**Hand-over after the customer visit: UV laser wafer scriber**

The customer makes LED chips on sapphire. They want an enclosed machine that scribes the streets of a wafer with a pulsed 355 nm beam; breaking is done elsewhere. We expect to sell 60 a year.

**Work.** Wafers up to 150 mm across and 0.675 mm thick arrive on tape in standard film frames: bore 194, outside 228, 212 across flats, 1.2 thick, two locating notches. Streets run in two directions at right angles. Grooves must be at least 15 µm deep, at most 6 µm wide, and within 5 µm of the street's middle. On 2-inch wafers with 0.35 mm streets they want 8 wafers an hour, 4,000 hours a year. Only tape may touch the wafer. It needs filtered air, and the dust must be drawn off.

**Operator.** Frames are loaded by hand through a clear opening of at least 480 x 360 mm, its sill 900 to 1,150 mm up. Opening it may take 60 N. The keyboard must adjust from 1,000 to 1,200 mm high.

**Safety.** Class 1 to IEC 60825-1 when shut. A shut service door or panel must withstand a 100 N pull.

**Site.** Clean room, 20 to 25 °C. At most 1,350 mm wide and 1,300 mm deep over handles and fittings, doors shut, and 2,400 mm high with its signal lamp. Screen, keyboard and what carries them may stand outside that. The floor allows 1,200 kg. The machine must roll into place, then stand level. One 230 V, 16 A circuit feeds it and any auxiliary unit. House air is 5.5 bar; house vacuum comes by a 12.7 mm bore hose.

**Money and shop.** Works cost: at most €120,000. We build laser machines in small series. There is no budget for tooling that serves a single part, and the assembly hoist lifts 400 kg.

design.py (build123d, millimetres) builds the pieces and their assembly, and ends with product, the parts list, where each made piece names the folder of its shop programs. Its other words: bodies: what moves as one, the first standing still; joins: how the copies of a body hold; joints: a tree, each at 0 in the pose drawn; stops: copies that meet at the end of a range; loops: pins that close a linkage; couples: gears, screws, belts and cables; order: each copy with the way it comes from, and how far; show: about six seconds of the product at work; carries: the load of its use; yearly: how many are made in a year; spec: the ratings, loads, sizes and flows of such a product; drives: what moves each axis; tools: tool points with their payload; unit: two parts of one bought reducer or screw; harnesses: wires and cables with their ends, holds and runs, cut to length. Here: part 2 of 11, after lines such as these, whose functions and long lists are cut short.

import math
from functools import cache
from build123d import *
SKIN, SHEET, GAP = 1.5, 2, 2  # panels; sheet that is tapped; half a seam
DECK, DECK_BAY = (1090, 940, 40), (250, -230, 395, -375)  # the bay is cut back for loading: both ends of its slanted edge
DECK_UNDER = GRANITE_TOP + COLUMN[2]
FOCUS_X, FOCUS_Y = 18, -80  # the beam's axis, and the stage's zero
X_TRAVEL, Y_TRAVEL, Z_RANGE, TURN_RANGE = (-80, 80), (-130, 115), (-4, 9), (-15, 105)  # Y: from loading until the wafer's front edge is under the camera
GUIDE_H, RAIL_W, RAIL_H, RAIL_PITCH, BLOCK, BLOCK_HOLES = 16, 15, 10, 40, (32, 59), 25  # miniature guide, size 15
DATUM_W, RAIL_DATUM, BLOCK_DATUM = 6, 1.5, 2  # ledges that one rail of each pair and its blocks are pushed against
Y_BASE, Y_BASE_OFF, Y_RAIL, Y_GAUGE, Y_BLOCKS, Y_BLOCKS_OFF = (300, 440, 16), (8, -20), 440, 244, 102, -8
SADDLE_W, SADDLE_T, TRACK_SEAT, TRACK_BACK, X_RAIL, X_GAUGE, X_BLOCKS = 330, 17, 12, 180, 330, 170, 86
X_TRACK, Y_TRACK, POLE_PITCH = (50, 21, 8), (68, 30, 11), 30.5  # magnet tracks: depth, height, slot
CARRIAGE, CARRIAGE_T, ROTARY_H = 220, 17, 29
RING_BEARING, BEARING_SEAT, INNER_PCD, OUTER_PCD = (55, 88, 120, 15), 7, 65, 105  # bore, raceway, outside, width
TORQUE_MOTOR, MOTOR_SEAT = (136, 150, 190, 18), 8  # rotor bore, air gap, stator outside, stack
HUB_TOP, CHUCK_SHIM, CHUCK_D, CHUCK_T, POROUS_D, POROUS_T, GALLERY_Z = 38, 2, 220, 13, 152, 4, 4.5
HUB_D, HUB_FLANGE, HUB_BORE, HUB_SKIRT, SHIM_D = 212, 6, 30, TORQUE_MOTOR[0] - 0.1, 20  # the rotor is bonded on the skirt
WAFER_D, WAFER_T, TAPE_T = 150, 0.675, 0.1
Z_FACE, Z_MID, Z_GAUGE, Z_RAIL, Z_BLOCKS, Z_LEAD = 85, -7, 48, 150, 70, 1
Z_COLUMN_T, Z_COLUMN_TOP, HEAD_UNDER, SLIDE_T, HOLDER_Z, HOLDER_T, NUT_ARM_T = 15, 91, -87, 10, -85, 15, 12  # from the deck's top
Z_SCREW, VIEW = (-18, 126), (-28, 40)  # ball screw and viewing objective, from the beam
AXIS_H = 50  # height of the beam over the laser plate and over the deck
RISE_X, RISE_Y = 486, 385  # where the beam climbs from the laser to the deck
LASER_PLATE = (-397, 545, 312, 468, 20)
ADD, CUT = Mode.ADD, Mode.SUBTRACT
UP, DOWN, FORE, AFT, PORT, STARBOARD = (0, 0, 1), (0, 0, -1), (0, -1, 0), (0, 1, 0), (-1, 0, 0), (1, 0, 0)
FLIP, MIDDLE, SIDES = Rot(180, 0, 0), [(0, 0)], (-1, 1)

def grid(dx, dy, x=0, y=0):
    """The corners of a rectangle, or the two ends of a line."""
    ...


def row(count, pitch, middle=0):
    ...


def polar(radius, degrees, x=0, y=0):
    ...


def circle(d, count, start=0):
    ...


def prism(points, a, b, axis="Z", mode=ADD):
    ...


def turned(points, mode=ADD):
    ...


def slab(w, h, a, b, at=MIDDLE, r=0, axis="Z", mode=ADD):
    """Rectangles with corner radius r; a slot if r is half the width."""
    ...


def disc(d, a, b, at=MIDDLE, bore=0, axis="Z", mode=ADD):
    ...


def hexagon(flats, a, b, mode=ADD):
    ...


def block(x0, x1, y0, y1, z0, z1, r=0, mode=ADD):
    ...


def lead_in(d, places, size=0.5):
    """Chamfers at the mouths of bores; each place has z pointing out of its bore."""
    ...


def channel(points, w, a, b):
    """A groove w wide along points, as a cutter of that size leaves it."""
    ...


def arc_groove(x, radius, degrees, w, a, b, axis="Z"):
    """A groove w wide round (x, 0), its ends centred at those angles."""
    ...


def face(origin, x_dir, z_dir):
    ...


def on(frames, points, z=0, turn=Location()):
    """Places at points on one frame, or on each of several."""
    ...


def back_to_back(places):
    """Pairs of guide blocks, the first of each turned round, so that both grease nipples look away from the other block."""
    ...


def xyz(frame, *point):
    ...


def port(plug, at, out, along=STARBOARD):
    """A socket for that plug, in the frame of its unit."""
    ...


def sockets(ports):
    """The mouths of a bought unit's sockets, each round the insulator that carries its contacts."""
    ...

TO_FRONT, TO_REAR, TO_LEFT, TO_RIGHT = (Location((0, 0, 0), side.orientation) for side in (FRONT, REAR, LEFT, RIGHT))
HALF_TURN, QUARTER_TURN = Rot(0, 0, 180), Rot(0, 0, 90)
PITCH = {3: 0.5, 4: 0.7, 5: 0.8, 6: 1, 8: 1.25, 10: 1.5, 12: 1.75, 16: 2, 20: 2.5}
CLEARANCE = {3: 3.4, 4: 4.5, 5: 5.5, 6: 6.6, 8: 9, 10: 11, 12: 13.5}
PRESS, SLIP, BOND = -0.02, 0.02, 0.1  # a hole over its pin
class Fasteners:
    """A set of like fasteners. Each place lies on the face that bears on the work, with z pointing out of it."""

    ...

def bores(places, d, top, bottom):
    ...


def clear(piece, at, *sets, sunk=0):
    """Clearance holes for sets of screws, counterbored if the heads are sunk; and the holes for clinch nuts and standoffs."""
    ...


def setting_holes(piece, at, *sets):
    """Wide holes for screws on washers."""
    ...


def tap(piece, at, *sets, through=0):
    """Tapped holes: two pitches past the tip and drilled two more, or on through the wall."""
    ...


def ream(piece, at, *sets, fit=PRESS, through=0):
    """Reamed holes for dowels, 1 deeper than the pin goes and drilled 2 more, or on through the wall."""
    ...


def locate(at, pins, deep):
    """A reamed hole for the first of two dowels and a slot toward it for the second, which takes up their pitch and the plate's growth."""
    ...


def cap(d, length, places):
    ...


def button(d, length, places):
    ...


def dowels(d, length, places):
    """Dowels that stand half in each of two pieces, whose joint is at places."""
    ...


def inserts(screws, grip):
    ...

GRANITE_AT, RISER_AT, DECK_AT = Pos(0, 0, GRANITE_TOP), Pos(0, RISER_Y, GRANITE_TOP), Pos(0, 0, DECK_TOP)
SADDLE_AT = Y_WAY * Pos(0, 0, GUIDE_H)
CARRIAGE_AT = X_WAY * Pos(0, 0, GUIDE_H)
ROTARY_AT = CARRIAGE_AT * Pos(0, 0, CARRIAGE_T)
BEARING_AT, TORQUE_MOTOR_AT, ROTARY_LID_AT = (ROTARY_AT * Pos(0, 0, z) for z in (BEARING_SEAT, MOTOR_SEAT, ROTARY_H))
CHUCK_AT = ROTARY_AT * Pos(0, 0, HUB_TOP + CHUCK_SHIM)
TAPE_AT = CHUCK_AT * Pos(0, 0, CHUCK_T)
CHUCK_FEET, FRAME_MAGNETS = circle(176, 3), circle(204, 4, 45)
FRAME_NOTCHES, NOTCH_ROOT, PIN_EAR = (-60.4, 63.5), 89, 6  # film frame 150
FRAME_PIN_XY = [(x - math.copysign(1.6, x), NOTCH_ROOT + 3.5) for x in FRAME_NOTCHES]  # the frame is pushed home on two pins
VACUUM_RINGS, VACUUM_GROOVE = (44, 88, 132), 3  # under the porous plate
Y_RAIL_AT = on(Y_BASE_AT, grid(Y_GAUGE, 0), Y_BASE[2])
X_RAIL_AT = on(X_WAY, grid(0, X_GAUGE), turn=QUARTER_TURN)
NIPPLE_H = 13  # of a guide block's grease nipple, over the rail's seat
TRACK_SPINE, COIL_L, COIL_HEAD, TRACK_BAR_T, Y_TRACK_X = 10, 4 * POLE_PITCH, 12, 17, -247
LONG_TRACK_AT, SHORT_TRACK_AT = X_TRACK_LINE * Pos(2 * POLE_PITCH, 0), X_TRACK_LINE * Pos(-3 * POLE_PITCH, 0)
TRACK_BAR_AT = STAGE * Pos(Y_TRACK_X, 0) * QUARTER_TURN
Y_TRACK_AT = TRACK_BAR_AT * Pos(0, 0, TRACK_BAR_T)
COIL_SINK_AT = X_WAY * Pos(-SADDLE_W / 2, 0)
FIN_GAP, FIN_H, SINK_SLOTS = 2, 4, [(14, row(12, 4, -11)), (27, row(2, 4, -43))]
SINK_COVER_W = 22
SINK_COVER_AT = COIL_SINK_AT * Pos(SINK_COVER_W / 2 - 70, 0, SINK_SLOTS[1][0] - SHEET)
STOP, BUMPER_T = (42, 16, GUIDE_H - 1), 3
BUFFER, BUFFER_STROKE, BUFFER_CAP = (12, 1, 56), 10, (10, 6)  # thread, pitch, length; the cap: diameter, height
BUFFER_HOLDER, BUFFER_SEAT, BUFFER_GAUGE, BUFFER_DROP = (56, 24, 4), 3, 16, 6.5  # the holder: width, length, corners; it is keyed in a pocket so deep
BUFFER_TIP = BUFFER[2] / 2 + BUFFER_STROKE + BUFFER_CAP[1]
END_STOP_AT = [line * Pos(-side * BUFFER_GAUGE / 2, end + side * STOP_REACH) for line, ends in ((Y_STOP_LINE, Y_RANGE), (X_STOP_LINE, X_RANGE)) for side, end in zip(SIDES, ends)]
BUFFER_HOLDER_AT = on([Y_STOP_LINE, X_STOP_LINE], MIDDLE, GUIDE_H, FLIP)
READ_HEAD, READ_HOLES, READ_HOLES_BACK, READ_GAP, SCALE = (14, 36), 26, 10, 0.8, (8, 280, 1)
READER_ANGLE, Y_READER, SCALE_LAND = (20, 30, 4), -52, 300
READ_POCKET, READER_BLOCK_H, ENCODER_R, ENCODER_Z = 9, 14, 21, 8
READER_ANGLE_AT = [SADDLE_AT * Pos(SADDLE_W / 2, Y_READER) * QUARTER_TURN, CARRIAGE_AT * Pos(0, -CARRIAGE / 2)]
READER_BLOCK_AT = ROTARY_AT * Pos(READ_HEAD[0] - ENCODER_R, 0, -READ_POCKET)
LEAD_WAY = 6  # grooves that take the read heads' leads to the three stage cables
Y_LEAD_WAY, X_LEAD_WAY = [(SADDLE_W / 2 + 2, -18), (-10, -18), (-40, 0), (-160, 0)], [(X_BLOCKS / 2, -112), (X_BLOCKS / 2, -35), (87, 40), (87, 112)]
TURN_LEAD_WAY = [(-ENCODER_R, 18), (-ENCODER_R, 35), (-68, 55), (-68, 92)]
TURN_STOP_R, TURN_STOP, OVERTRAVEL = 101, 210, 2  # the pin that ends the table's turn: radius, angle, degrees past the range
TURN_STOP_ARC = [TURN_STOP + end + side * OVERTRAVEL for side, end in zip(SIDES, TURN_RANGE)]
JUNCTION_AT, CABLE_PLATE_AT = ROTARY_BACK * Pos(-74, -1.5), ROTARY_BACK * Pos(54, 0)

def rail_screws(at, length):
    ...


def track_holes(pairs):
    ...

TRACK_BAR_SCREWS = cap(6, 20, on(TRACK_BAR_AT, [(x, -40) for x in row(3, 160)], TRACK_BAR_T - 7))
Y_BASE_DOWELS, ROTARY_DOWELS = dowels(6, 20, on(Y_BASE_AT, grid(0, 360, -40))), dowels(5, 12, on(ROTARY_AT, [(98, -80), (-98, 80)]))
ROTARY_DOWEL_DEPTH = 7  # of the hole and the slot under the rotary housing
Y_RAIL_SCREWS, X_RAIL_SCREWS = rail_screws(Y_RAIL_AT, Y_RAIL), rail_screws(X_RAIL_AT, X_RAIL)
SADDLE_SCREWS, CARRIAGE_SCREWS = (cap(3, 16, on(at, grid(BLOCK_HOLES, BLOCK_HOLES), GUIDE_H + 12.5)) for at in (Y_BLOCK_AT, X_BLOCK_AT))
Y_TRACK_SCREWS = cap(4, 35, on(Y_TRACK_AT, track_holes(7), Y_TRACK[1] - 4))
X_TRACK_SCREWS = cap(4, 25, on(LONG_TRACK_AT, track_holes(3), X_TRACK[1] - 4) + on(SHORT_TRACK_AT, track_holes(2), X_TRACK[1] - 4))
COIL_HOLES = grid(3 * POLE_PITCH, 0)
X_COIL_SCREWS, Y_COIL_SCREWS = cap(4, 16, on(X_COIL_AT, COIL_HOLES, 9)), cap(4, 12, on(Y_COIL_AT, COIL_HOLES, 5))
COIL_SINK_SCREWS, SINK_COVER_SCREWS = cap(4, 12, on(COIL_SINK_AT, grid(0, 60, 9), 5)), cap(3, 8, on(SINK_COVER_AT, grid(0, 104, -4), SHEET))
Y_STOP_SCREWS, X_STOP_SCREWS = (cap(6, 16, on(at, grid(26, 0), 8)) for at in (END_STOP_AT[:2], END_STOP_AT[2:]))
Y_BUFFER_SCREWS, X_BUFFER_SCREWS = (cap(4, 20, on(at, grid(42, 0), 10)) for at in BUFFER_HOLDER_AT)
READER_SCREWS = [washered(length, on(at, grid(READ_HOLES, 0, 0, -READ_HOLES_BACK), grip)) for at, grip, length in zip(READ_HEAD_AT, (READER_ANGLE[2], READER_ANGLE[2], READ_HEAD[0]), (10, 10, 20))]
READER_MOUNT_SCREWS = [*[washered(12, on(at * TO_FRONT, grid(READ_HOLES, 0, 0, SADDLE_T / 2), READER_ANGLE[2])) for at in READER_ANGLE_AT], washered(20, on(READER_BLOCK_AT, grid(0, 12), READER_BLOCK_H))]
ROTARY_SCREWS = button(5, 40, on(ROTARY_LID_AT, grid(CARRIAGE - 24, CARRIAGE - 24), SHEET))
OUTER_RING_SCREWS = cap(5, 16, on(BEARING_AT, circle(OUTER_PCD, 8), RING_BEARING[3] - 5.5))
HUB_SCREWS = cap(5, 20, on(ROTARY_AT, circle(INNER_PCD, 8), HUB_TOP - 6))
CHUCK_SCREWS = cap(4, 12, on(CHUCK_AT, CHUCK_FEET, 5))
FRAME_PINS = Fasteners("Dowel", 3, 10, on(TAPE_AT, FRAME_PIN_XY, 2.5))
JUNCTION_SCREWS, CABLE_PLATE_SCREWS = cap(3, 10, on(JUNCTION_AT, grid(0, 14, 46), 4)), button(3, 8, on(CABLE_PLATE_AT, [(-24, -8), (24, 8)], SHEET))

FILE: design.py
def guide_rail(length, at, screws):
    with BuildPart() as p:
        slab(RAIL_W, length, 0, RAIL_H)
        slab(3, 2.4, -length / 2, length / 2, grid(RAIL_W, 0, 0, 7), axis="Y", mode=CUT)  # raceways
        clear(p, at, screws, sunk=4.5)
    return p.part


@cache
def make_y_guide_rail():
    return guide_rail(Y_RAIL, Y_RAIL_AT, Y_RAIL_SCREWS)


@cache
def make_x_guide_rail():
    return guide_rail(X_RAIL, X_RAIL_AT, X_RAIL_SCREWS)


@cache
def make_guide_block():
    with BuildPart() as p:
        w, length = BLOCK
        slab(w, length, 4, GUIDE_H - 0.5)
        slab(w, length - 15, 4, GUIDE_H)
        slab(RAIL_W + 0.1, length, 4, RAIL_H + 0.05, mode=CUT)
        slab(2.9, 2.3, -length / 2, length / 2, grid(RAIL_W, 0, 0, 7), axis="Y")  # rows of balls
        disc(4, length / 2, length / 2 + 2, [(0, NIPPLE_H)], axis="Y")  # grease nipple
        disc(2.6, length / 2 + 2, length / 2 + 4.5, [(0, NIPPLE_H)], bore=1, axis="Y")
        disc(3, GUIDE_H - 5, GUIDE_H, grid(BLOCK_HOLES, BLOCK_HOLES), mode=CUT)
    return p.part


def magnet_track(size, pairs, at, screws):
    with BuildPart() as p:
        deep, high, slot = size
        half = pairs * POLE_PITCH
        block(-half, half, -deep, 0, 0, high)
        block(-half, half, -deep, -TRACK_SPINE, (high - slot) / 2, (high + slot) / 2, mode=CUT)
        block(-half, half, -TRACK_SPINE - deep / 5, -TRACK_SPINE, high / 6, high * 5 / 6, mode=CUT)  # behind the magnets
        slab(2.5, deep - TRACK_SPINE, high / 6, high * 5 / 6, [(x, -(deep + TRACK_SPINE) / 2) for x in row(4 * pairs + 1, POLE_PITCH / 2)], mode=CUT)  # between them
        slab(1, 0.6, -TRACK_SPINE, 0, grid(2 * half, high * 2 / 3, 0, high / 2), axis="Y", mode=CUT)  # the seams of its two irons and their spacer
        disc(4, -6, 0, [(x, high / 2) for x in row(2 * pairs, POLE_PITCH)], axis="Y", mode=CUT)
        for z in (0, high - 4):  # it bolts down either way up
            disc(9.5, z, z + 4, track_holes(pairs), mode=CUT)
        clear(p, at, screws)
    return p.part


def make_y_magnet_track():
    return magnet_track(Y_TRACK, 7, Y_TRACK_AT, Y_TRACK_SCREWS)


def make_x_magnet_track():
    return magnet_track(X_TRACK, 3, LONG_TRACK_AT, X_TRACK_SCREWS)


def make_x_track_extension():
    return magnet_track(X_TRACK, 2, SHORT_TRACK_AT, X_TRACK_SCREWS)


def motor_coil(size):
    with BuildPart() as p:
        deep, high, slot = size
        slab(COIL_L, COIL_HEAD, -high, 0)
        middle = -2 - high / 2
        block(-COIL_L / 2, COIL_L / 2, 0, deep - TRACK_SPINE + 4, middle - slot / 2 + 0.8, middle + slot / 2 - 0.8)
        disc(4, -9, 0, COIL_HOLES, mode=CUT)
    return p.part


def make_y_motor_coil():
    return motor_coil(Y_TRACK)


def make_x_motor_coil():
    return motor_coil(X_TRACK)


def make_track_bar():
    with BuildPart() as p:
        block(-7 * POLE_PITCH, 7 * POLE_PITCH, -Y_TRACK[0], 0, 0, TRACK_BAR_T)
        clear(p, TRACK_BAR_AT, TRACK_BAR_SCREWS, sunk=7)
        tap(p, TRACK_BAR_AT, Y_TRACK_SCREWS)
    return p.part


def make_coil_heat_sink():
    with BuildPart() as p:
        prism([(19, 0), (19, 14), (-38, 14), (-38, 27), (-70, 27), (-70, 0)], -COIL_L / 2, COIL_L / 2, "Y")
        for top, places in SINK_SLOTS:
            slab(FIN_GAP, COIL_L, top - FIN_H, top, [(x, 0) for x in places], mode=CUT)
        bores([COIL_SINK_AT.inverse() * STAGE_GROMMET_AT[2]], 14, 0, -5)
        block(-68, -41, -6, 46, 0, 20, r=6.5, mode=CUT)  # the leads of coil and read head meet their cable here
        block(-68, -50, -6, 46, 20, 27, r=6.5, mode=CUT)
        block(-70, SINK_COVER_W - 70, -COIL_L / 2, COIL_L / 2, 27 - SHEET, 27, mode=CUT)
        channel([(-44, 30), (-6, 30)], 12, 0, 7)
        channel([(-44, 0), (9, 0)], 12, 0, 7)
        clear(p, COIL_SINK_AT, COIL_SINK_SCREWS, Y_COIL_SCREWS, sunk=9)
        tap(p, COIL_SINK_AT, SINK_COVER_SCREWS)
    return p.part


def make_heat_sink_cover():
    with BuildPart() as p:
        slab(SINK_COVER_W - 0.4, COIL_L, 0, SHEET, r=1)
        clear(p, SINK_COVER_AT, SINK_COVER_SCREWS)
    return p.part


def buffer_seat(place):
    w, length, r = BUFFER_HOLDER
    with BuildSketch(place) as pocket:
        RectangleRounded(w + 0.4, length + 0.1, r - 0.5)
    extrude(pocket.sketch, BUFFER_SEAT, dir=UP, mode=CUT)


def make_saddle():
    with BuildPart() as p:
        front = CARRIAGE / 2
        prism([(-front, 0), (TRACK_BACK, 0), (TRACK_BACK, TRACK_SEAT), (front, TRACK_SEAT), (front, SADDLE_T), (-front, SADDLE_T)], -SADDLE_W / 2, SADDLE_W / 2, "X")
        slab(SADDLE_W, DATUM_W, SADDLE_T, SADDLE_T + RAIL_DATUM, [(0, -(X_GAUGE + RAIL_W + DATUM_W) / 2)])
        edge = (Y_GAUGE - BLOCK[0]) / 2
        for a, b in ((edge, edge - 34), (1 - edge, 61 - edge)):  # two lands between the guide blocks; the first is their datum
            block(Y_BASE_OFF[0] + a, Y_BASE_OFF[0] + b, -front, TRACK_BACK, -BLOCK_DATUM, 0)
        channel(Y_LEAD_WAY, LEAD_WAY, SADDLE_T - LEAD_WAY, SADDLE_T)
        buffer_seat(SADDLE_AT.inverse() * BUFFER_HOLDER_AT[0])
        clear(p, SADDLE_AT, SADDLE_SCREWS, sunk=5)
        tap(p, SADDLE_AT, X_RAIL_SCREWS, X_STOP_SCREWS, Y_BUFFER_SCREWS, READER_MOUNT_SCREWS[0][1], COIL_SINK_SCREWS)
        tap(p, SADDLE_AT, X_TRACK_SCREWS, through=8)
    return p.part


def make_x_carriage():
    with BuildPart() as p:
        half, tongue = CARRIAGE / 2, 75
        side = [(half, -half, 3), (half, half, 3), (tongue, half, 7), (tongue, TRACK_BACK, 2)]
        prism(side + [(-x, y, r) for x, y, r in side[::-1]], 0, CARRIAGE_T)
        block(-half, half, half, TRACK_BACK, 0, 2, mode=CUT)  # the tongue carries the coil over its track
        slab(CARRIAGE, DATUM_W, -BLOCK_DATUM, 0, [(0, (BLOCK[0] + DATUM_W - X_GAUGE) / 2)])
        block(-ENCODER_R - 10, 7, -22, 28, CARRIAGE_T - READ_POCKET, CARRIAGE_T, r=4.5, mode=CUT)  # for the table's read head
        for way in (X_LEAD_WAY, TURN_LEAD_WAY):
            channel(way, LEAD_WAY, CARRIAGE_T - LEAD_WAY, CARRIAGE_T)
        buffer_seat(CARRIAGE_AT.inverse() * BUFFER_HOLDER_AT[1])
        ream(p, CARRIAGE_AT, ROTARY_DOWELS)
        tap(p, CARRIAGE_AT, READER_MOUNT_SCREWS[2][1], through=4)
        clear(p, CARRIAGE_AT, CARRIAGE_SCREWS, X_COIL_SCREWS, sunk=6)
        tap(p, CARRIAGE_AT, ROTARY_SCREWS, X_BUFFER_SCREWS, READER_MOUNT_SCREWS[1][1])
    return p.part


@cache
def make_stop_block():
    with BuildPart() as p:
        slab(STOP[0], STOP[1], 0, STOP[2])
        clear(p, END_STOP_AT[0], Y_STOP_SCREWS, sunk=7)
    return p.part


@cache
def make_buffer_holder():
    with BuildPart() as p:
        w, length, r = BUFFER_HOLDER
        slab(w, length, -BUFFER_SEAT, STOP[2], r=r)
        disc(BUFFER[0], -length / 2, length / 2, grid(BUFFER_GAUGE, 0, 0, BUFFER_DROP), axis="Y", mode=CUT)
        clear(p, BUFFER_HOLDER_AT[0], Y_BUFFER_SCREWS, sunk=5)
    return p.part


@cache
def make_buffer():
    with BuildPart() as p:  # its plunger stands out
        d, _, length = BUFFER
        neck = length / 2 + BUFFER_STROKE
        disc(d, -length / 2, length / 2)
        disc(4, length / 2, neck)
        disc(BUFFER_CAP[0], neck, BUFFER_TIP)
        hexagon(5, -length / 2, 4 - length / 2, CUT)
    return p.part


@cache
def make_bumper():
    with BuildPart() as p:
        disc(10, -BUMPER_T, 0)
    return p.part


@cache
def make_linear_scale():
    with BuildPart() as p:
        slab(*SCALE[:2], 0, SCALE[2])
    return p.part


@cache
def make_read_head():
    with BuildPart() as p:  # it hangs from z = 0 and looks along y
        w, length = READ_HEAD
        block(-length / 2, length / 2, -w, 0, -w, 0, r=1)
        disc(3, -8, 0, grid(READ_HOLES, 0, 0, -READ_HOLES_BACK), mode=CUT)
        disc(3, -w, 0.5 - w, [(0, -w / 2)], axis="Y", mode=CUT)  # its set-up lamp
    return p.part


@cache
def make_read_head_angle():
    with BuildPart() as p:
        foot, high, t = READER_ANGLE
        z = high / 2
        prism([(0, z), (-t, z), (-t, t - z), (-foot, t - z), (-foot, -z), (0, -z)], -READ_HEAD[1] / 2 - 1, READ_HEAD[1] / 2 + 1, "X")
        setting_holes(p, READER_ANGLE_AT[0], READER_SCREWS[0], READER_MOUNT_SCREWS[0])
    return p.part


def make_read_head_block():
    with BuildPart() as p:
        slab(READ_HEAD[0], READ_HEAD[1] + 2, 0, READER_BLOCK_H)
        setting_holes(p, READER_BLOCK_AT, READER_SCREWS[2], READER_MOUNT_SCREWS[2])
    return p.part


def make_rotary_housing():
    with BuildPart() as p:
        slab(CARRIAGE, CARRIAGE, 0, ROTARY_H, r=4)
        disc(TORQUE_MOTOR[2] + BOND, MOTOR_SEAT, ROTARY_H, mode=CUT)
        lead_in(TORQUE_MOTOR[2] + BOND, [Pos(0, 0, ROTARY_H)], 1)
        disc(176, 4, MOTOR_SEAT, bore=126, mode=CUT)
        disc(RING_BEARING[2], BEARING_SEAT, MOTOR_SEAT, mode=CUT)
        disc(92, 0, BEARING_SEAT, mode=CUT)
        disc(12, 60, CARRIAGE / 2, [(-64, ROTARY_H / 2)], axis="Y", mode=CUT)  # motor leads
        disc(18, CARRIAGE / 2 - 3, CARRIAGE / 2, [(-64, ROTARY_H / 2)], axis="Y", mode=CUT)  # for the grommet's lip
        block(-74, -54, 83, 105, 0, 21, r=4.5, mode=CUT)
        arc_groove(0, TURN_STOP_R, TURN_STOP_ARC, 5, ROTARY_H - 8, ROTARY_H)
        locate(ROTARY_AT, ROTARY_DOWELS, ROTARY_DOWEL_DEPTH)
        clear(p, ROTARY_AT, ROTARY_SCREWS)
        tap(p, ROTARY_AT, OUTER_RING_SCREWS, through=2)
        tap(p, ROTARY_AT, JUNCTION_SCREWS, CABLE_PLATE_SCREWS)
    return p.part


def make_rotary_lid():
    with BuildPart() as p:
        slab(CARRIAGE, CARRIAGE, 0, SHEET, r=4)
        disc(TORQUE_MOTOR[1] + 4, 0, SHEET, mode=CUT)
        arc_groove(0, TURN_STOP_R, TURN_STOP_ARC, 6, 0, SHEET)
        clear(p, ROTARY_LID_AT, ROTARY_SCREWS)
    return p.part


def make_table_bearing_outer_ring():
    with BuildPart() as p:
        _, race, outside, width = RING_BEARING
        r, z = race / 2 + 0.03, width / 2
        turned([(r, 0), (outside / 2, 0), (outside / 2, width), (r, width), (r, z + 2.5), (r + 2.5, z), (r, z - 2.5)])
        clear(p, BEARING_AT, OUTER_RING_SCREWS, sunk=6)
    return p.part


def make_table_bearing_inner_ring():
    with BuildPart() as p:
        bore, race, _, width = RING_BEARING
        r, z = race / 2, width / 2
        turned([(bore / 2, 0), (r, 0), (r, z - 2.5), (r + 2.5, z), (r, z + 2.5), (r, width), (bore / 2, width)])
        disc(5, 0, width, circle(INNER_PCD, 8), mode=CUT)
    return p.part


def make_torque_motor_stator():
    with BuildPart() as p:
        disc(TORQUE_MOTOR[2], 0, TORQUE_MOTOR[3], bore=TORQUE_MOTOR[1] + 1)
    return p.part


def make_torque_motor_rotor():
    with BuildPart() as p:
        disc(TORQUE_MOTOR[1], 1, TORQUE_MOTOR[3], bore=TORQUE_MOTOR[0])
    return p.part


def make_rotary_hub():
    with BuildPart() as p:
        ring, pilot, skirt = BEARING_SEAT + RING_BEARING[3], RING_BEARING[0] / 2 - 0.01, HUB_SKIRT / 2
        turned([(HUB_BORE / 2, ENCODER_Z), (pilot - 1, ENCODER_Z), (pilot, ENCODER_Z + 1), (pilot, ring), (40, ring), (40, ring + 2), (62, ring + 2), (62, MOTOR_SEAT + 1),
                (skirt - 1, MOTOR_SEAT + 1), (skirt, MOTOR_SEAT + 2), (skirt, HUB_TOP - HUB_FLANGE), (HUB_D / 2, HUB_TOP - HUB_FLANGE), (HUB_D / 2, HUB_TOP), (HUB_BORE / 2, HUB_TOP)])
        disc(4 + PRESS, 0, HUB_TOP, [polar(TURN_STOP_R, TURN_STOP)], mode=CUT)
        clear(p, ROTARY_AT, HUB_SCREWS, sunk=6)
        tap(p, ROTARY_AT, CHUCK_SCREWS, through=2)
    return p.part


def make_encoder_disc():
    with BuildPart() as p:  # bonded under the hub
        disc(2 * ENCODER_R + 10, ENCODER_Z - 1, ENCODER_Z, bore=2 * ENCODER_R - 10)
    return p.part


@cache
def make_chuck_shim():
    with BuildPart() as p:
        disc(SHIM_D, 0, CHUCK_SHIM, bore=CLEARANCE[4])
    return p.part


def make_chuck():
    with BuildPart() as p:
        floor = CHUCK_T - POROUS_T
        with BuildSketch() as rim:
            Circle(CHUCK_D / 2)
            with Locations(*FRAME_PIN_XY):
                Circle(PIN_EAR)
            fillet([v for v in rim.vertices() if v.Y > 1 and abs(math.hypot(v.X, v.Y) - CHUCK_D / 2) < 0.01], 8)
        extrude(amount=CHUCK_T)
        disc(192, CHUCK_T - 3, CHUCK_T, bore=WAFER_D + 8, mode=CUT)  # parts the wafer chuck 150 from the seat of the film frame 150
        disc(POROUS_D + 0.2, floor, CHUCK_T, mode=CUT)
        for d in VACUUM_RINGS:
            disc(d + VACUUM_GROOVE, floor - VACUUM_GROOVE / 2, floor, bore=d - VACUUM_GROOVE, mode=CUT)
        slab(VACUUM_RINGS[-1], VACUUM_GROOVE, floor - VACUUM_GROOVE / 2, floor, mode=CUT)
        block(-CHUCK_D / 2, 1 - CHUCK_D / 2, -20, 20, 0, CHUCK_T, mode=CUT)
        disc(4.2, -CHUCK_D / 2, -64, [(0, GALLERY_Z)], axis="X", mode=CUT)
        disc(5, -CHUCK_D / 2, 9 - CHUCK_D / 2, [(0, GALLERY_Z)], axis="X", mode=CUT)
        disc(3.4, GALLERY_Z, floor, [(-VACUUM_RINGS[-1] / 2, 0)], mode=CUT)
        disc(6.1, CHUCK_T - 3, CHUCK_T, FRAME_MAGNETS, mode=CUT)
        ream(p, CHUCK_AT, FRAME_PINS, through=CHUCK_T)
        clear(p, CHUCK_AT, CHUCK_SCREWS, sunk=6)
    return p.part


def make_porous_plate():
    with BuildPart() as p:  # open-pored, lapped level with the chuck
        disc(POROUS_D, 0, POROUS_T)
    return p.part


@cache
def make_frame_magnet():
    with BuildPart() as p:
        disc(6, 0, 3)
    return p.part


def hose_barb(d, tube_bore, bore):
    with BuildPart() as p:
        disc(d, -4, 0)
        hexagon(d + 2, 0, 4)
        disc(tube_bore + 0.6, 4, 12)
        disc(bore, -4, 12, mode=CUT)
    return p.part


@cache
def make_hose_barb():
    return hose_barb(5, 4, 3)


@cache
def make_extraction_barb():
    return hose_barb(6, 6, 4)


def make_dicing_tape():
    with BuildPart() as p:
        disc(208, 0, TAPE_T)
    return p.part


def make_film_frame():
    with BuildPart() as p:  # film frame 150
        disc(228, 0, 1.2, bore=194)
        slab(212, 212, 0, 1.2, mode=Mode.INTERSECT)
        for x in FRAME_NOTCHES:
            prism([(x, NOTCH_ROOT, 0.8), (x, 106), (x - math.copysign(20, x), 106)], 0, 1.2, mode=CUT)
    return p.part


def make_wafer():
    with BuildPart() as p:  # wafer 150, with its flat of 57.5
        disc(WAFER_D, 0, WAFER_T)
        block(-40, 40, -WAFER_D, -math.sqrt(WAFER_D**2 - 57.5**2) / 2, 0, WAFER_T, mode=CUT)
    return p.part


def make_junction_box():
    with BuildPart() as p:
        block(-41, 52, -12.5, 12.5, 0, 4, r=2)
        slab(82, 25, 4, 23, r=2)
        slab(76, 19, 0, 21, r=4.5, mode=CUT)
        disc(14, 20, 23, [(-26, 0)], mode=CUT)
        block(-28, -8, -13, 0, 0, 12, mode=CUT)  # the leads of coil and read head come in here
        clear(p, JUNCTION_AT, JUNCTION_SCREWS)
    return p.part


def make_cable_plate():
    with BuildPart() as p:
        slab(60, 27, 0, SHEET, r=2)
        disc(14, 0, SHEET, [(10, 0)], mode=CUT)
        clear(p, CABLE_PLATE_AT, CABLE_PLATE_SCREWS)
    return p.part


# ================================================================ focusing head
HEAD = DECK_AT * Pos(FOCUS_X, FOCUS_Y)
Z_COLUMN_AT = HEAD * Pos(Z_MID, Z_FACE) * TO_FRONT
Z_SLIDE_AT = Z_COLUMN_AT * Pos(0, 0, GUIDE_H)
SLIDE_Y, SLIDE_TOP = Z_FACE - GUIDE_H - SLIDE_T / 2, Z_COLUMN_TOP - Z_RANGE[0]
HEAD_BRACKET_AT = HEAD * Pos(19, Z_FACE + Z_COLUMN_T, -DECK[2])
Z_RAIL_AT, Z_BLOCK_AT = on(Z_COLUMN_AT, grid(Z_GAUGE, 0, 0, 7)), back_to_back(on(Z_COLUMN_AT, grid(Z_GAUGE, Z_BLOCKS, 0, 5)))
HOLDER_AT, NUT_ARM_AT = HEAD * Pos(0, 0, HOLDER_Z), HEAD * Pos(*Z_SCREW, SLIDE_TOP)
NEMA17, NEMA17_HOLES, NEMA17_PILOT, Z_MOTOR_TOP = 42, grid(31, 31), 22, 46
Z_STAND_AT = HEAD * Pos(*Z_SCREW)
Z_MOTOR_AT = Z_STAND_AT * Pos(0, 0, Z_MOTOR_TOP)
NOZZLE_DROP, NOZZLE_T, HANGER_X = 60, 15, 28
PARFOCAL, EXTENDER_L = 60, 10  # a stock extender in a spot face brings the viewing objective's focus to that of the beam
EXTENDER_SEAT = round(xyz(TAPE_AT)[2] + TAPE_T + WAFER_T + PARFOCAL + EXTENDER_L - xyz(HOLDER_AT)[2], 1)
EXTENDER_AT = HOLDER_AT * Pos(*VIEW, EXTENDER_SEAT)
NOZZLE_AT, HANGER_AT = HOLDER_AT * Pos(0, 0, -NOZZLE_DROP), HOLDER_AT * Pos(HANGER_X, 0)
PURGE_PORT, EXTRACTION_PORTS, NOZZLE_HALF = (0, 11), grid(14, 0, 0, 4.2), 14
OBJECTIVE_L, OBJECTIVE_NOSE, COVER_GLASS, SEAL, SEAL_GAP = 38, 21, (20, 1.5), (14, 2.5), 2  # glass and seal
SEAL_AT = HOLDER_AT * Pos(0, 0, -OBJECTIVE_L - SEAL_GAP / 2)
GLASS_SEAT = NOZZLE_DROP - OBJECTIVE_L - SEAL_GAP - COVER_GLASS[1]
PURGE_BARB_AT, *EXTRACTION_BARB_AT = [NOZZLE_AT * Pos(x, NOZZLE_HALF, z) * TO_REAR for x, z in (PURGE_PORT, *EXTRACTION_PORTS)]
UNDER_DECK = Pos(0, 0, DECK_UNDER)
TUBE_CLAMP_AT, COUPLING_AT = UNDER_DECK * Pos(34, 104), UNDER_DECK * Pos(-222, 104)
CLAMPED_PURGE, CLAMPED_TUBES, COUPLING_MOUTHS = (5.5, -15), grid(0, 11, -3.5, -15), grid(0, 10, 0, -16)
SENSOR, SENSOR_HOLES, SENSOR_LEAD = (36, 12, 6), grid(7, 0, -24), -33  # a flat proximity switch, which looks along its x
HOME_SENSOR_CLEAR = 0.5  # the home switch ends so far short of the slide, and sees the head of a screw in the slide's side
HOME_SENSOR_AT = Z_COLUMN_AT * face((-43, -52, GUIDE_H - HOME_SENSOR_CLEAR), UP, PORT)
LAMP_AT, LAMP = UNDER_DECK * Pos(FOCUS_X + 20, -205) * FLIP, (120, 16, 10)
HOME_LEAD_HOLE, LAMP_LEAD_HOLE = (-50, 22), (-46, -205)

HEAD_BRACKET_SCREWS = cap(6, 20, on(HEAD_BRACKET_AT, grid(44, 26, 0, 37), -10, FLIP))
Z_COLUMN_SCREWS = cap(5, 20, on(Z_COLUMN_AT, grid(46, 18, 26, -69), -6))
Z_RAIL_SCREWS = rail_screws(Z_RAIL_AT, Z_RAIL)
Z_SLIDE_SCREWS = cap(3, 10, on(Z_BLOCK_AT, grid(BLOCK_HOLES, BLOCK_HOLES), GUIDE_H + 6.5))
HOLDER_SCREWS = cap(4, 25, on(HOLDER_AT, grid(30, 0, 10, SLIDE_Y), 0, FLIP))
NUT_ARM_SCREWS = cap(4, 20, on(HEAD, grid(Z_GAUGE, 0, Z_MID, SLIDE_Y), SLIDE_TOP + NUT_ARM_T))
Z_STOP_XY = (15, Z_FACE + Z_COLUMN_T / 2)
Z_STOP = Fasteners("Shoulder screw", 8, 25, on(HEAD, [Z_STOP_XY], Z_COLUMN_TOP + 25))
Z_MOTOR_SCREWS, Z_STAND_SCREWS = cap(3, 12, on(Z_MOTOR_AT, NEMA17_HOLES, 8)), cap(5, 60, on(Z_STAND_AT, grid(58, 0), Z_MOTOR_TOP + 3))
BALL_NUT_LOCK = Fasteners("Panel nut", 12, 0, on(NUT_ARM_AT, MIDDLE, NUT_ARM_T))
HANGER_SCREWS, NOZZLE_SCREWS = cap(3, 16, on(HANGER_AT, grid(0, 12), 10)), cap(3, 16, on(NOZZLE_AT, grid(0, 12, HANGER_X), 5, FLIP))
TUBE_CLAMP_SCREWS, COUPLING_SCREWS = cap(4, 12, on(TUBE_CLAMP_AT, grid(0, 32), -4, FLIP)), cap(4, 12, on(COUPLING_AT, grid(0, 40), -4, FLIP))
HEAD_BRACKET_DOWELS, Z_COLUMN_DOWELS = dowels(5, 12, on(HEAD_BRACKET_AT, grid(84, 0, 0, 30), 0, FLIP)), dowels(5, 12, on(Z_COLUMN_AT, grid(84, 0, 26, -66), -Z_COLUMN_T))
HOME_SENSOR_SCREWS, HOME_TARGET = cap(3, 12, on(HOME_SENSOR_AT, SENSOR_HOLES, SENSOR[2])), cap(6, 16, [Z_SLIDE_AT * Pos(-43, -58, SLIDE_T / 2) * Rot(0, -90, 0)])
LAMP_SCREWS = cap(3, 10, on(LAMP_AT, grid(LAMP[0] - 10, 0), 3))

def make_head_bracket():
    with BuildPart() as p:
        drop = HEAD_UNDER + DECK[2]
        prism([(0, 0), (0, drop), (16, drop), (60, -10), (60, 0)], -51, 51, "X")
        block(-33, 33, 12, 70, drop, -10, r=8.5, mode=CUT)
        disc(4, -51, -44, [(15, -36), (28, -27)], axis="X", mode=CUT)  # spare threads in its cheek
        ream(p, HEAD_BRACKET_AT, HEAD_BRACKET_DOWELS, fit=SLIP)
        ream(p, HEAD_BRACKET_AT, Z_COLUMN_DOWELS)
        clear(p, HEAD_BRACKET_AT, HEAD_BRACKET_SCREWS)
        tap(p, HEAD_BRACKET_AT, Z_COLUMN_SCREWS, through=3)
    return p.part


def make_z_column():
    with BuildPart() as p:
        prism([(-43, HEAD_UNDER), (77, HEAD_UNDER), (77, -DECK[2] - 4), (43, -DECK[2] - 4, 6.5), (43, Z_COLUMN_TOP), (-43, Z_COLUMN_TOP)], -Z_COLUMN_T, 0)
        slab(DATUM_W, Z_COLUMN_TOP - HEAD_UNDER, 0, RAIL_DATUM, [(-(Z_GAUGE + RAIL_W + DATUM_W) / 2, (Z_COLUMN_TOP + HEAD_UNDER) / 2)])
        ream(p, Z_COLUMN_AT, Z_COLUMN_DOWELS, fit=SLIP)
        clear(p, Z_COLUMN_AT, Z_COLUMN_SCREWS, sunk=6)
        tap(p, Z_COLUMN_AT, Z_RAIL_SCREWS, HOME_SENSOR_SCREWS, Z_STOP)
    return p.part


@cache
def make_z_guide_rail():
    return guide_rail(Z_RAIL, Z_RAIL_AT, Z_RAIL_SCREWS)


def make_z_slide():
    with BuildPart() as p:
        block(-43, 43, HOLDER_Z + HOLDER_T, SLIDE_TOP, 0, SLIDE_T)
        edge = (BLOCK[0] - Z_GAUGE) / 2
        block(edge, edge + DATUM_W, HOLDER_Z + HOLDER_T, SLIDE_TOP, -BLOCK_DATUM, 0)
        clear(p, Z_SLIDE_AT, Z_SLIDE_SCREWS, sunk=4)
        tap(p, Z_SLIDE_AT, HOLDER_SCREWS, NUT_ARM_SCREWS, HOME_TARGET)
    return p.part


@cache
def make_proximity_switch():
    with BuildPart() as p:
        length, w, h = SENSOR
        block(-length, 0, -w / 2, w / 2, 0, h, r=1)
        disc(5, -0.3, 0, [(0, h / 2)], bore=4, axis="X", mode=CUT)
        disc(CLEARANCE[3], 0, h, SENSOR_HOLES, mode=CUT)
    return p.part


def make_chamber_lamp():
    with BuildPart() as p:  # lights the head and the wafer from behind the deck's edge
        length, w, h = LAMP
        slab(length, w, 0, 3, r=3)
        prism([(-w / 2, 3), (w / 2, 3), (w / 2, h, 6), (-w / 2, h, 6)], 10 - length / 2, length / 2 - 10, "X")
        clear(p, LAMP_AT, LAMP_SCREWS)
    return p.part


def make_objective_holder():
    with BuildPart() as p:
        block(-48, 40, -20, SLIDE_Y + SLIDE_T / 2, 0, HOLDER_T, r=4)
        block(-48, 40, SLIDE_Y - SLIDE_T / 2 - 4, SLIDE_Y - SLIDE_T / 2, HOLDER_T, HOLDER_T + BLOCK_DATUM)  # squares it to the slide
        disc(20, 0, HOLDER_T, mode=CUT)  # objective thread M20 x 0.75
        disc(25, 0, HOLDER_T, [VIEW], mode=CUT)  # objective thread M25 x 0.75
        disc(31, 0, EXTENDER_SEAT, [VIEW], mode=CUT)
        clear(p, HOLDER_AT, HOLDER_SCREWS)
        clear(p, HOLDER_AT, HANGER_SCREWS, sunk=5)
    return p.part


def make_uv_objective():
    with BuildPart() as p:
        nose, tip = OBJECTIVE_NOSE / 2, -OBJECTIVE_L
        turned([(0, 3), (6, 3), (6, 5), (10, 5), (10, 0), (12, 0), (12, -8), (11, -8), (11, -20), (12, -20), (12, -30), (nose, -30), (nose, tip), (6, tip), (6, tip + 2), (0, tip + 2)])
    return p.part


def make_parfocal_extender():
    with BuildPart() as p:
        turned([(10, 5), (12.5, 5), (12.5, 0), (15, 0), (15, -EXTENDER_L), (12.5, -EXTENDER_L), (12.5, -3), (10, -3)])
    return p.part


def make_viewing_objective():
    with BuildPart() as p:
        turned([(0, 3), (8, 3), (8, 5), (12.5, 5), (12.5, 0), (15, 0), (15, -31), (14.5, -31), (14.5, -33), (15, -33), (15, -36), (10, -38), (8, -44), (0, -44)])
    return p.part


def make_nozzle_hanger():
    with BuildPart() as p:
        slab(16, 22, NOZZLE_T - NOZZLE_DROP, 0, r=2)
        tap(p, HANGER_AT, HANGER_SCREWS, NOZZLE_SCREWS)
    return p.part


def make_debris_nozzle():
    with BuildPart() as p:
        top = NOZZLE_T + 12
        block(-NOZZLE_HALF, HANGER_X + 8, -NOZZLE_HALF, NOZZLE_HALF, 0, NOZZLE_T, r=3)
        disc(26, NOZZLE_T, top)
        disc(OBJECTIVE_NOSE + 0.5, GLASS_SEAT, top, mode=CUT)
        lead_in(OBJECTIVE_NOSE + 0.5, [Pos(0, 0, top)])
        disc(11, 8.5, GLASS_SEAT, mode=CUT)  # the purge sweeps the cover glass, and leaves with the beam
        disc(5.5, 0, GLASS_SEAT, mode=CUT)
        disc(20, 0, 7, bore=8.5, mode=CUT)  # the dust is drawn off round the jet
        for d, ports, end in ((6, EXTRACTION_PORTS, 3), (5, [PURGE_PORT], 2)):
            disc(d - PITCH[d], end, NOZZLE_HALF, ports, axis="Y", mode=CUT)
            disc(d, NOZZLE_HALF - 4.5, NOZZLE_HALF, ports, axis="Y", mode=CUT)
        clear(p, NOZZLE_AT, NOZZLE_SCREWS, sunk=5)
    return p.part


def make_cover_glass():
    with BuildPart() as p:
        disc(COVER_GLASS[0], 0, COVER_GLASS[1])
    return p.part


def make_nozzle_seal():
    with BuildPart() as p:
        Torus(sum(SEAL) / 2, SEAL[1] / 2)
    return p.part


def make_nut_arm():
    with BuildPart() as p:
        x, y = Z_SCREW
        block(-22, 44, SLIDE_Y - SLIDE_T / 2 - y, 16, 0, NUT_ARM_T, r=4)
        disc(12.2, 0, NUT_ARM_T, mode=CUT)
        disc(CLEARANCE[10], 0, NUT_ARM_T, [(Z_STOP_XY[0] - x, Z_STOP_XY[1] - y)], mode=CUT)
        disc(5.5, 0, NUT_ARM_T, [tuple(xyz(NUT_ARM_AT.inverse() * at, 0, 0, NIPPLE_H)[:2]) for at in Z_BLOCK_AT[1::2]], mode=CUT)  # for the grease gun's needle
        clear(p, NUT_ARM_AT, NUT_ARM_SCREWS)
    return p.part


def make_z_motor_stand():
    with BuildPart() as p:
        slab(72, NEMA17, 0, Z_MOTOR_TOP + 8)
        slab(NEMA17 + 2, NEMA17, 0, Z_MOTOR_TOP, mode=CUT)
        disc(NEMA17_PILOT + 0.1, Z_MOTOR_TOP, Z_MOTOR_TOP + 8, mode=CUT)  # NEMA 17
        clear(p, Z_STAND_AT, Z_MOTOR_SCREWS)
        clear(p, Z_STAND_AT, Z_STAND_SCREWS, sunk=5)
    return p.part


def square_motor(length, bore, deep):
    """A NEMA 17 case, its flange at z = 0."""
    with BuildPart() as p:
        slab(NEMA17, NEMA17, -length, 0, r=4)
        disc(NEMA17_PILOT, 0, 2)
        disc(bore + 0.06, -deep, 2, mode=CUT)
        disc(bore + 4.06, -12.03, -5.97, mode=CUT)
        disc(3, -5, 0, NEMA17_HOLES, mode=CUT)
    return p.part


def motor_shaft(d, a, b):
    disc(d, a, b)
    disc(d + 4, -12, -6)


def make_z_motor_case():
    return square_motor(44, 8, 36)


def make_z_ball_screw():
    with BuildPart() as p:
        motor_shaft(8, -35, 80)
    return p.part


def make_z_ball_nut():
    with BuildPart() as p:
        disc(20, -20, 0, bore=8.06)
        disc(12, 0, 17, bore=8.06)
    return p.part


def make_tube_clamp():
    with BuildPart() as p:
        slab(18, 42, -4, 0, r=3)
        slab(18, 22, -29, -4)
        disc(8, -9, 9, CLAMPED_TUBES, axis="X", mode=CUT)
        disc(6, -9, 9, [CLAMPED_PURGE], axis="X", mode=CUT)
        clear(p, TUBE_CLAMP_AT, TUBE_CLAMP_SCREWS)
    return p.part


def make_extraction_coupling():
    with BuildPart() as p:
        centre = [(0, -16)]
        for d, a, b in ((23, -40, -26), (19, -26, -8), (27, -8, 10), (19, 10, 16), (24, 16, 38)):
            disc(d, a, b, centre, axis="X")
        for d, x in ((23, -38), (23, -30), (27, -3), (27, 4), (24, 20), (24, 34)):  # the seams of its collets and caps
            disc(d + 1, x, x + 1, centre, bore=d - 2, axis="X", mode=CUT)
        slab(14, 50, -4, 0, r=3)
        disc(12, -40, 24, centre, axis="X", mode=CUT)
        disc(6, 20, 38, COUPLING_MOUTHS, axis="X", mode=CUT)
        slab(14, 1, -39, 24, centre, axis="X")  # parts the two streams
        clear(p, COUPLING_AT, COUPLING_SCREWS)
    return p.part


# ================================================================ laser, beam path and vision
BEAM_TUBE, MIRROR, LENS_D, HOUSING_H, HOUSING_ROOM, APERTURE_T = 36, (25.4, 6), 30, 102, 77, 5
LASER_BED = GRANITE_AT * Pos(0, RISE_Y, LASER_PLATE[4])
LASER_PLATE_AT = GRANITE_AT * Pos(0, RISE_Y)
FOLD_AT = LASER_BED * Pos(RISE_X, 0)
HOUSING_X, HOUSING_W = (-68, 42), 72
PURGE_ELBOW_AT, ELBOW = FOLD_AT * Pos(-2, HOUSING_W / 2, 42) * TO_REAR, (-20, 14)  # its mouth: aside, out
PORT_AT = FOLD_AT * Pos(HOUSING_X[0], 0, AXIS_H) * TO_LEFT
PORT_THREAD, PORT_NECK, PORT_COLLAR, PORT_BORE = (24, 1, 8), (32, 5), (44, 20), 14
# A sliding sleeve laps each joint of the beam's casing, and a set screw locks it. With both slid back the tube lifts out under the deck and the housing
# comes off its mirror, which is then cleaned with all other optics in place, and aimed under the service key: the beam is at its alignment level, and ends
# on the deck's black underside or in the optics box
TUBE_SEAT, TUBE_LIFT, SLEEVE_D, SLEEVE_L, SLEEVE_LAP = 12, 18, 52, 40, 8
BEAM_TUBE_AT = FOLD_AT * Pos(0, 0, HOUSING_H - TUBE_SEAT)
SLEEVE_AT = [UNDER_DECK * Pos(RISE_X, RISE_Y), PORT_AT * Pos(0, 0, PORT_COLLAR[1]) * FLIP * HALF_TURN]
LASER_FEET, LASER_X, LASER_W, LASER_H = [(168, -64), (-99, -64), (35, 72)], (-130, 300), 104, 88
LASER_BACK = LASER_X[0] - 20  # its connector block overhangs a drip tray
LASER_PORTS = {name: port(plug, (LASER_BACK, y, z), PORT, AFT) for name, plug, y, z in (("diodes", "M23", 25, 62), ("switch", "BNC", -20, 62), ("cold", "fitting", 0, 20), ("warm", "fitting", 30, 20))}
DRIP_TRAY, DRIP_TRAY_AT = (70, 100, 8), LASER_BED * Pos(LASER_BACK - 16, 28)
LEAK_SENSOR, LEAK_SENSOR_AT = (24, 10), DRIP_TRAY_AT * Pos(-10, 32, SHEET)
PERISCOPE_AT = [DECK_AT * Pos(RISE_X, RISE_Y) * Rot(0, 0, -90), HEAD, HEAD * Pos(*VIEW) * HALF_TURN]
MIRROR_STAND_AT = DECK_AT * Pos(RISE_X, FOCUS_Y) * Rot(0, 0, 45)
MIRROR_AT = [*[at * Pos(0, 0, AXIS_H) * Rot(0, -45, 0) for at in PERISCOPE_AT], MIRROR_STAND_AT * Pos(0, 0, AXIS_H) * TO_FRONT, FOLD_AT * Pos(0, 0, AXIS_H) * Rot(0, 135, 0)]
# Each mirror is bonded in a cell, which two springs hold with a ball and two fine screws on the hole, the slot and the flat of a hardened plate
CELL, CELL_GAP, CELL_BALL, BALL_SEAT, ADJUSTER = (50, 32), 2.4, 4, 3.2, (4, 0.35, 12)  # adjuster: thread, pitch, length
CELL_PIVOT, CELL_ADJUSTERS, CELL_SPRINGS = [(-21, 0)], grid(0, 22, 21), [(12, -12), (-12, 12)]
SEAT_PLATE_T, TIP_R, TIP_SLOT = 1, 1.25, 1.5
CELL_BACK = CELL_GAP + SEAT_PLATE_T
CELL_SPRING = {"wire": 0.6, "outer": 4.8, "active_coils": 4, "free_length": 8.5, "fitted_length": 6}
CELL_AT = MIRROR_AT[:3] + on(MIRROR_AT[3:], MIDDLE, MIRROR[1], FLIP * HALF_TURN)
ADJUSTER_AT = [at * Pos(*tip, -CELL_GAP - sunk) for at in CELL_AT for tip, sunk in zip(CELL_ADJUSTERS, (0, TIP_R - math.sqrt(TIP_R**2 - TIP_SLOT**2 / 4)))]
SHUTTER_ARM, SHUTTER_SWING = 40, 45
OPTICS_BRACKET_AT = on(DECK_AT, [(RISE_X - SHUTTER_ARM, 310), (RISE_X, 200)])
SHUTTER_AT, WAVE_PLATE_AT = on(OPTICS_BRACKET_AT, MIDDLE, AXIS_H, TO_FRONT)
BLADE_OUT, BLADE_T, BLADE_BEND = 12, 3, 31
BLADE_WASHER, BLADE_WASHER_AT = (14, 2), SHUTTER_AT * Pos(0, 0, BLADE_OUT + BLADE_T)
DUMP_AT = OPTICS_BRACKET_AT[0] * Pos(SHUTTER_ARM + 10, BLADE_BEND - SHUTTER_ARM - BLADE_OUT)
DUMP_H, DUMP_SLOTS, DUMP_GAP, DUMP_FIN = 72, row(5, 6), 3, 8
SHUTTER_SENSOR_AT = DUMP_AT * face((0, -7, AXIS_H - 11), UP, PORT)
LENS_STAND_AT = [DECK_AT * Pos(RISE_X, 60), DECK_AT * Pos(-125, FOCUS_Y + VIEW[1]) * Rot(0, 0, -90)]
EXPANDER_AT, TUBE_LENS_AT = on(LENS_STAND_AT, MIDDLE, AXIS_H, TO_FRONT)
CAMERA_AT = TUBE_LENS_AT * Pos(0, 0, 52)

LASER_PLATE_SCREWS = cap(8, 25, on(LASER_BED, [(x, y) for x in row(4, 239, 27) for y in (-37, 46)], -9))
LASER_PLATE_INSERTS = inserts(LASER_PLATE_SCREWS, LASER_PLATE[4] - 9)
LASER_DOWEL_XY, DOWEL_DEPTH = grid(580, 0, 40), 12
LASER_PLATE_DOWELS = dowels(6, 20, on(LASER_PLATE_AT, LASER_DOWEL_XY))
APERTURE_SCREWS = button(4, 30, on(FOLD_AT, [(25, 13), (-14, -22)], HOUSING_H))
CELL_SCREWS = [cap(3, 20, on(at, CELL_SPRINGS, MIRROR[1] + CELL_SPRING["fitted_length"])) for at in CELL_AT]
DUMP_SCREWS, SHUTTER_SENSOR_SCREWS = cap(4, 16, on(DUMP_AT, grid(0, 44, 7), 8)), cap(3, 12, on(SHUTTER_SENSOR_AT, SENSOR_HOLES, SENSOR[2]))
LASER_SCREWS = cap(6, 20, on(LASER_BED, LASER_FEET, 10))
SLEEVE_SCREWS = Fasteners("Set screw", 4, 8, [at * Pos(0, BEAM_TUBE / 2 + 8, SLEEVE_LAP + 8 - SLEEVE_L) * TO_REAR for at in SLEEVE_AT])
DRIP_TRAY_SCREWS = cap(4, 16, on(DRIP_TRAY_AT, grid(0, 36, -DRIP_TRAY[0] / 2 - 5, 24), DRIP_TRAY[2]))
WEDGE_SCREWS = cap(4, 16, on(FOLD_AT, grid(0, 20, -22), 8))
HOUSING_SCREWS = cap(4, 12, on(FOLD_AT, grid(92, HOUSING_W + 10, sum(HOUSING_X) / 2), 4))
PERISCOPE_SCREWS = cap(4, 16, on(PERISCOPE_AT, grid(62, 0), 8))
MIRROR_STAND_SCREWS = cap(4, 16, on(MIRROR_STAND_AT, grid(16, 0, 0, 14), 8))
OPTICS_BRACKET_SCREWS = cap(4, 16, on(OPTICS_BRACKET_AT, grid(30, 0, 0, -24), 8))
OPTICS_MOTOR_SCREWS = cap(3, 10, on([SHUTTER_AT, WAVE_PLATE_AT], NEMA17_HOLES, 6))
BLADE_SCREW = cap(3, 10, on(BLADE_WASHER_AT, MIDDLE, BLADE_WASHER[1]))  # with thread locker
LENS_STAND_SCREWS = cap(4, 16, on(LENS_STAND_AT, grid(0, 34), 8))
LENS_SET_SCREWS = Fasteners("Set screw", 4, 8, on(LENS_STAND_AT, MIDDLE, AXIS_H + LENS_D / 2 + 8))


def make_laser_plate():
    with BuildPart() as p:
        x0, x1, y0, y1, t = LASER_PLATE
        block(x0, x1, y0 - RISE_Y, y1 - RISE_Y, 0, t, r=3)
        locate(LASER_PLATE_AT, LASER_PLATE_DOWELS, DOWEL_DEPTH)
        clear(p, LASER_PLATE_AT, LASER_PLATE_SCREWS, sunk=9)
        tap(p, LASER_PLATE_AT, LASER_SCREWS, WEDGE_SCREWS, HOUSING_SCREWS, DRIP_TRAY_SCREWS)
    return p.part


def make_laser_head():
    with BuildPart() as p:  # stands on the three points of its plate
        (x0, x1), y, seam = LASER_X, LASER_W / 2, LASER_H - 9
        block(x0, x1, -y, y, 3, seam, r=5)
        block(x0 + 1, x1 - 1, 1 - y, y - 1, seam, seam + 1, r=4)  # the gasket under the lid
        block(x0, x1, -y, y, seam + 1, LASER_H, r=5)
        chamfer(p.edges().group_by(Axis.Z)[-1], 2)
        disc(8, LASER_H - 4, LASER_H, [(u, v) for u in row(6, 80, (x0 + x1) / 2) for v in row(2, LASER_W - 16)], bore=6.5, mode=CUT)  # the lid's screws
        slab(26, 18, 0, 10, LASER_FEET, r=4)
        slab(26, 24, 3, 10, [(u, math.copysign(y + 4, v)) for u, v in LASER_FEET])
        disc(44, x1, x1 + 12, [(0, AXIS_H)], bore=12, axis="X")  # the cell of the output window
        disc(BEAM_TUBE, x1, RISE_X + HOUSING_X[0] - PORT_COLLAR[1] - 1, [(0, AXIS_H)], bore=12, axis="X")
        block(LASER_BACK, x0, 8 - y, y - 8, 11, seam - 1)
        sockets(LASER_PORTS)
        clear(p, LASER_BED, LASER_SCREWS)
    return p.part


def make_mirror_housing():
    with BuildPart() as p:
        (x0, x1), y = HOUSING_X, HOUSING_W / 2
        block(x0 - 4, x1 + 4, -y - 10, y + 10, 0, 4, r=3)
        block(x0, x1, -y, y, 4, HOUSING_H, r=2)
        block(x0 + 8, x1 - 8, 8 - y, y - 8, 0, HOUSING_ROOM, r=13, mode=CUT)
        disc(19, HOUSING_ROOM, HOUSING_H, mode=CUT)
        disc(BEAM_TUBE + 0.3, HOUSING_H - TUBE_SEAT, HOUSING_H, mode=CUT)
        lead_in(BEAM_TUBE + 0.3, [Pos(0, 0, HOUSING_H)])
        disc(PORT_THREAD[0], x0, x0 + 8, [(0, AXIS_H)], axis="X", mode=CUT)
        bores([FOLD_AT.inverse() * PURGE_ELBOW_AT], 5, 0, -8)
        clear(p, FOLD_AT, HOUSING_SCREWS, APERTURE_SCREWS)
    return p.part


def make_aperture_plate():
    with BuildPart() as p:  # stops a beam that misses the tube
        prism([(-20, -27.5, 4), (12, -27.5, 8), (31, 5, 8), (31, 19, 5), (-20, 19, 4)], -APERTURE_T, 0)
        disc(13, -APERTURE_T, 0, mode=CUT)
        tap(p, FOLD_AT * Pos(0, 0, HOUSING_ROOM), APERTURE_SCREWS, through=1)
    return p.part


def make_purge_elbow():
    with BuildPart() as p:
        x, z = ELBOW
        disc(5, -4, 0)
        hexagon(10, 0, 5)
        turned([(0, 5), (5, 5), (5, z + 6, 4), (0, z + 6)])
        disc(9, x + 9, 0, [(0, z)], axis="X")
        disc(12, x, x + 9, [(0, z)], axis="X")
        disc(3, -4, z, mode=CUT)
        disc(4, x, 2, [(0, z)], axis="X", mode=CUT)
    return p.part
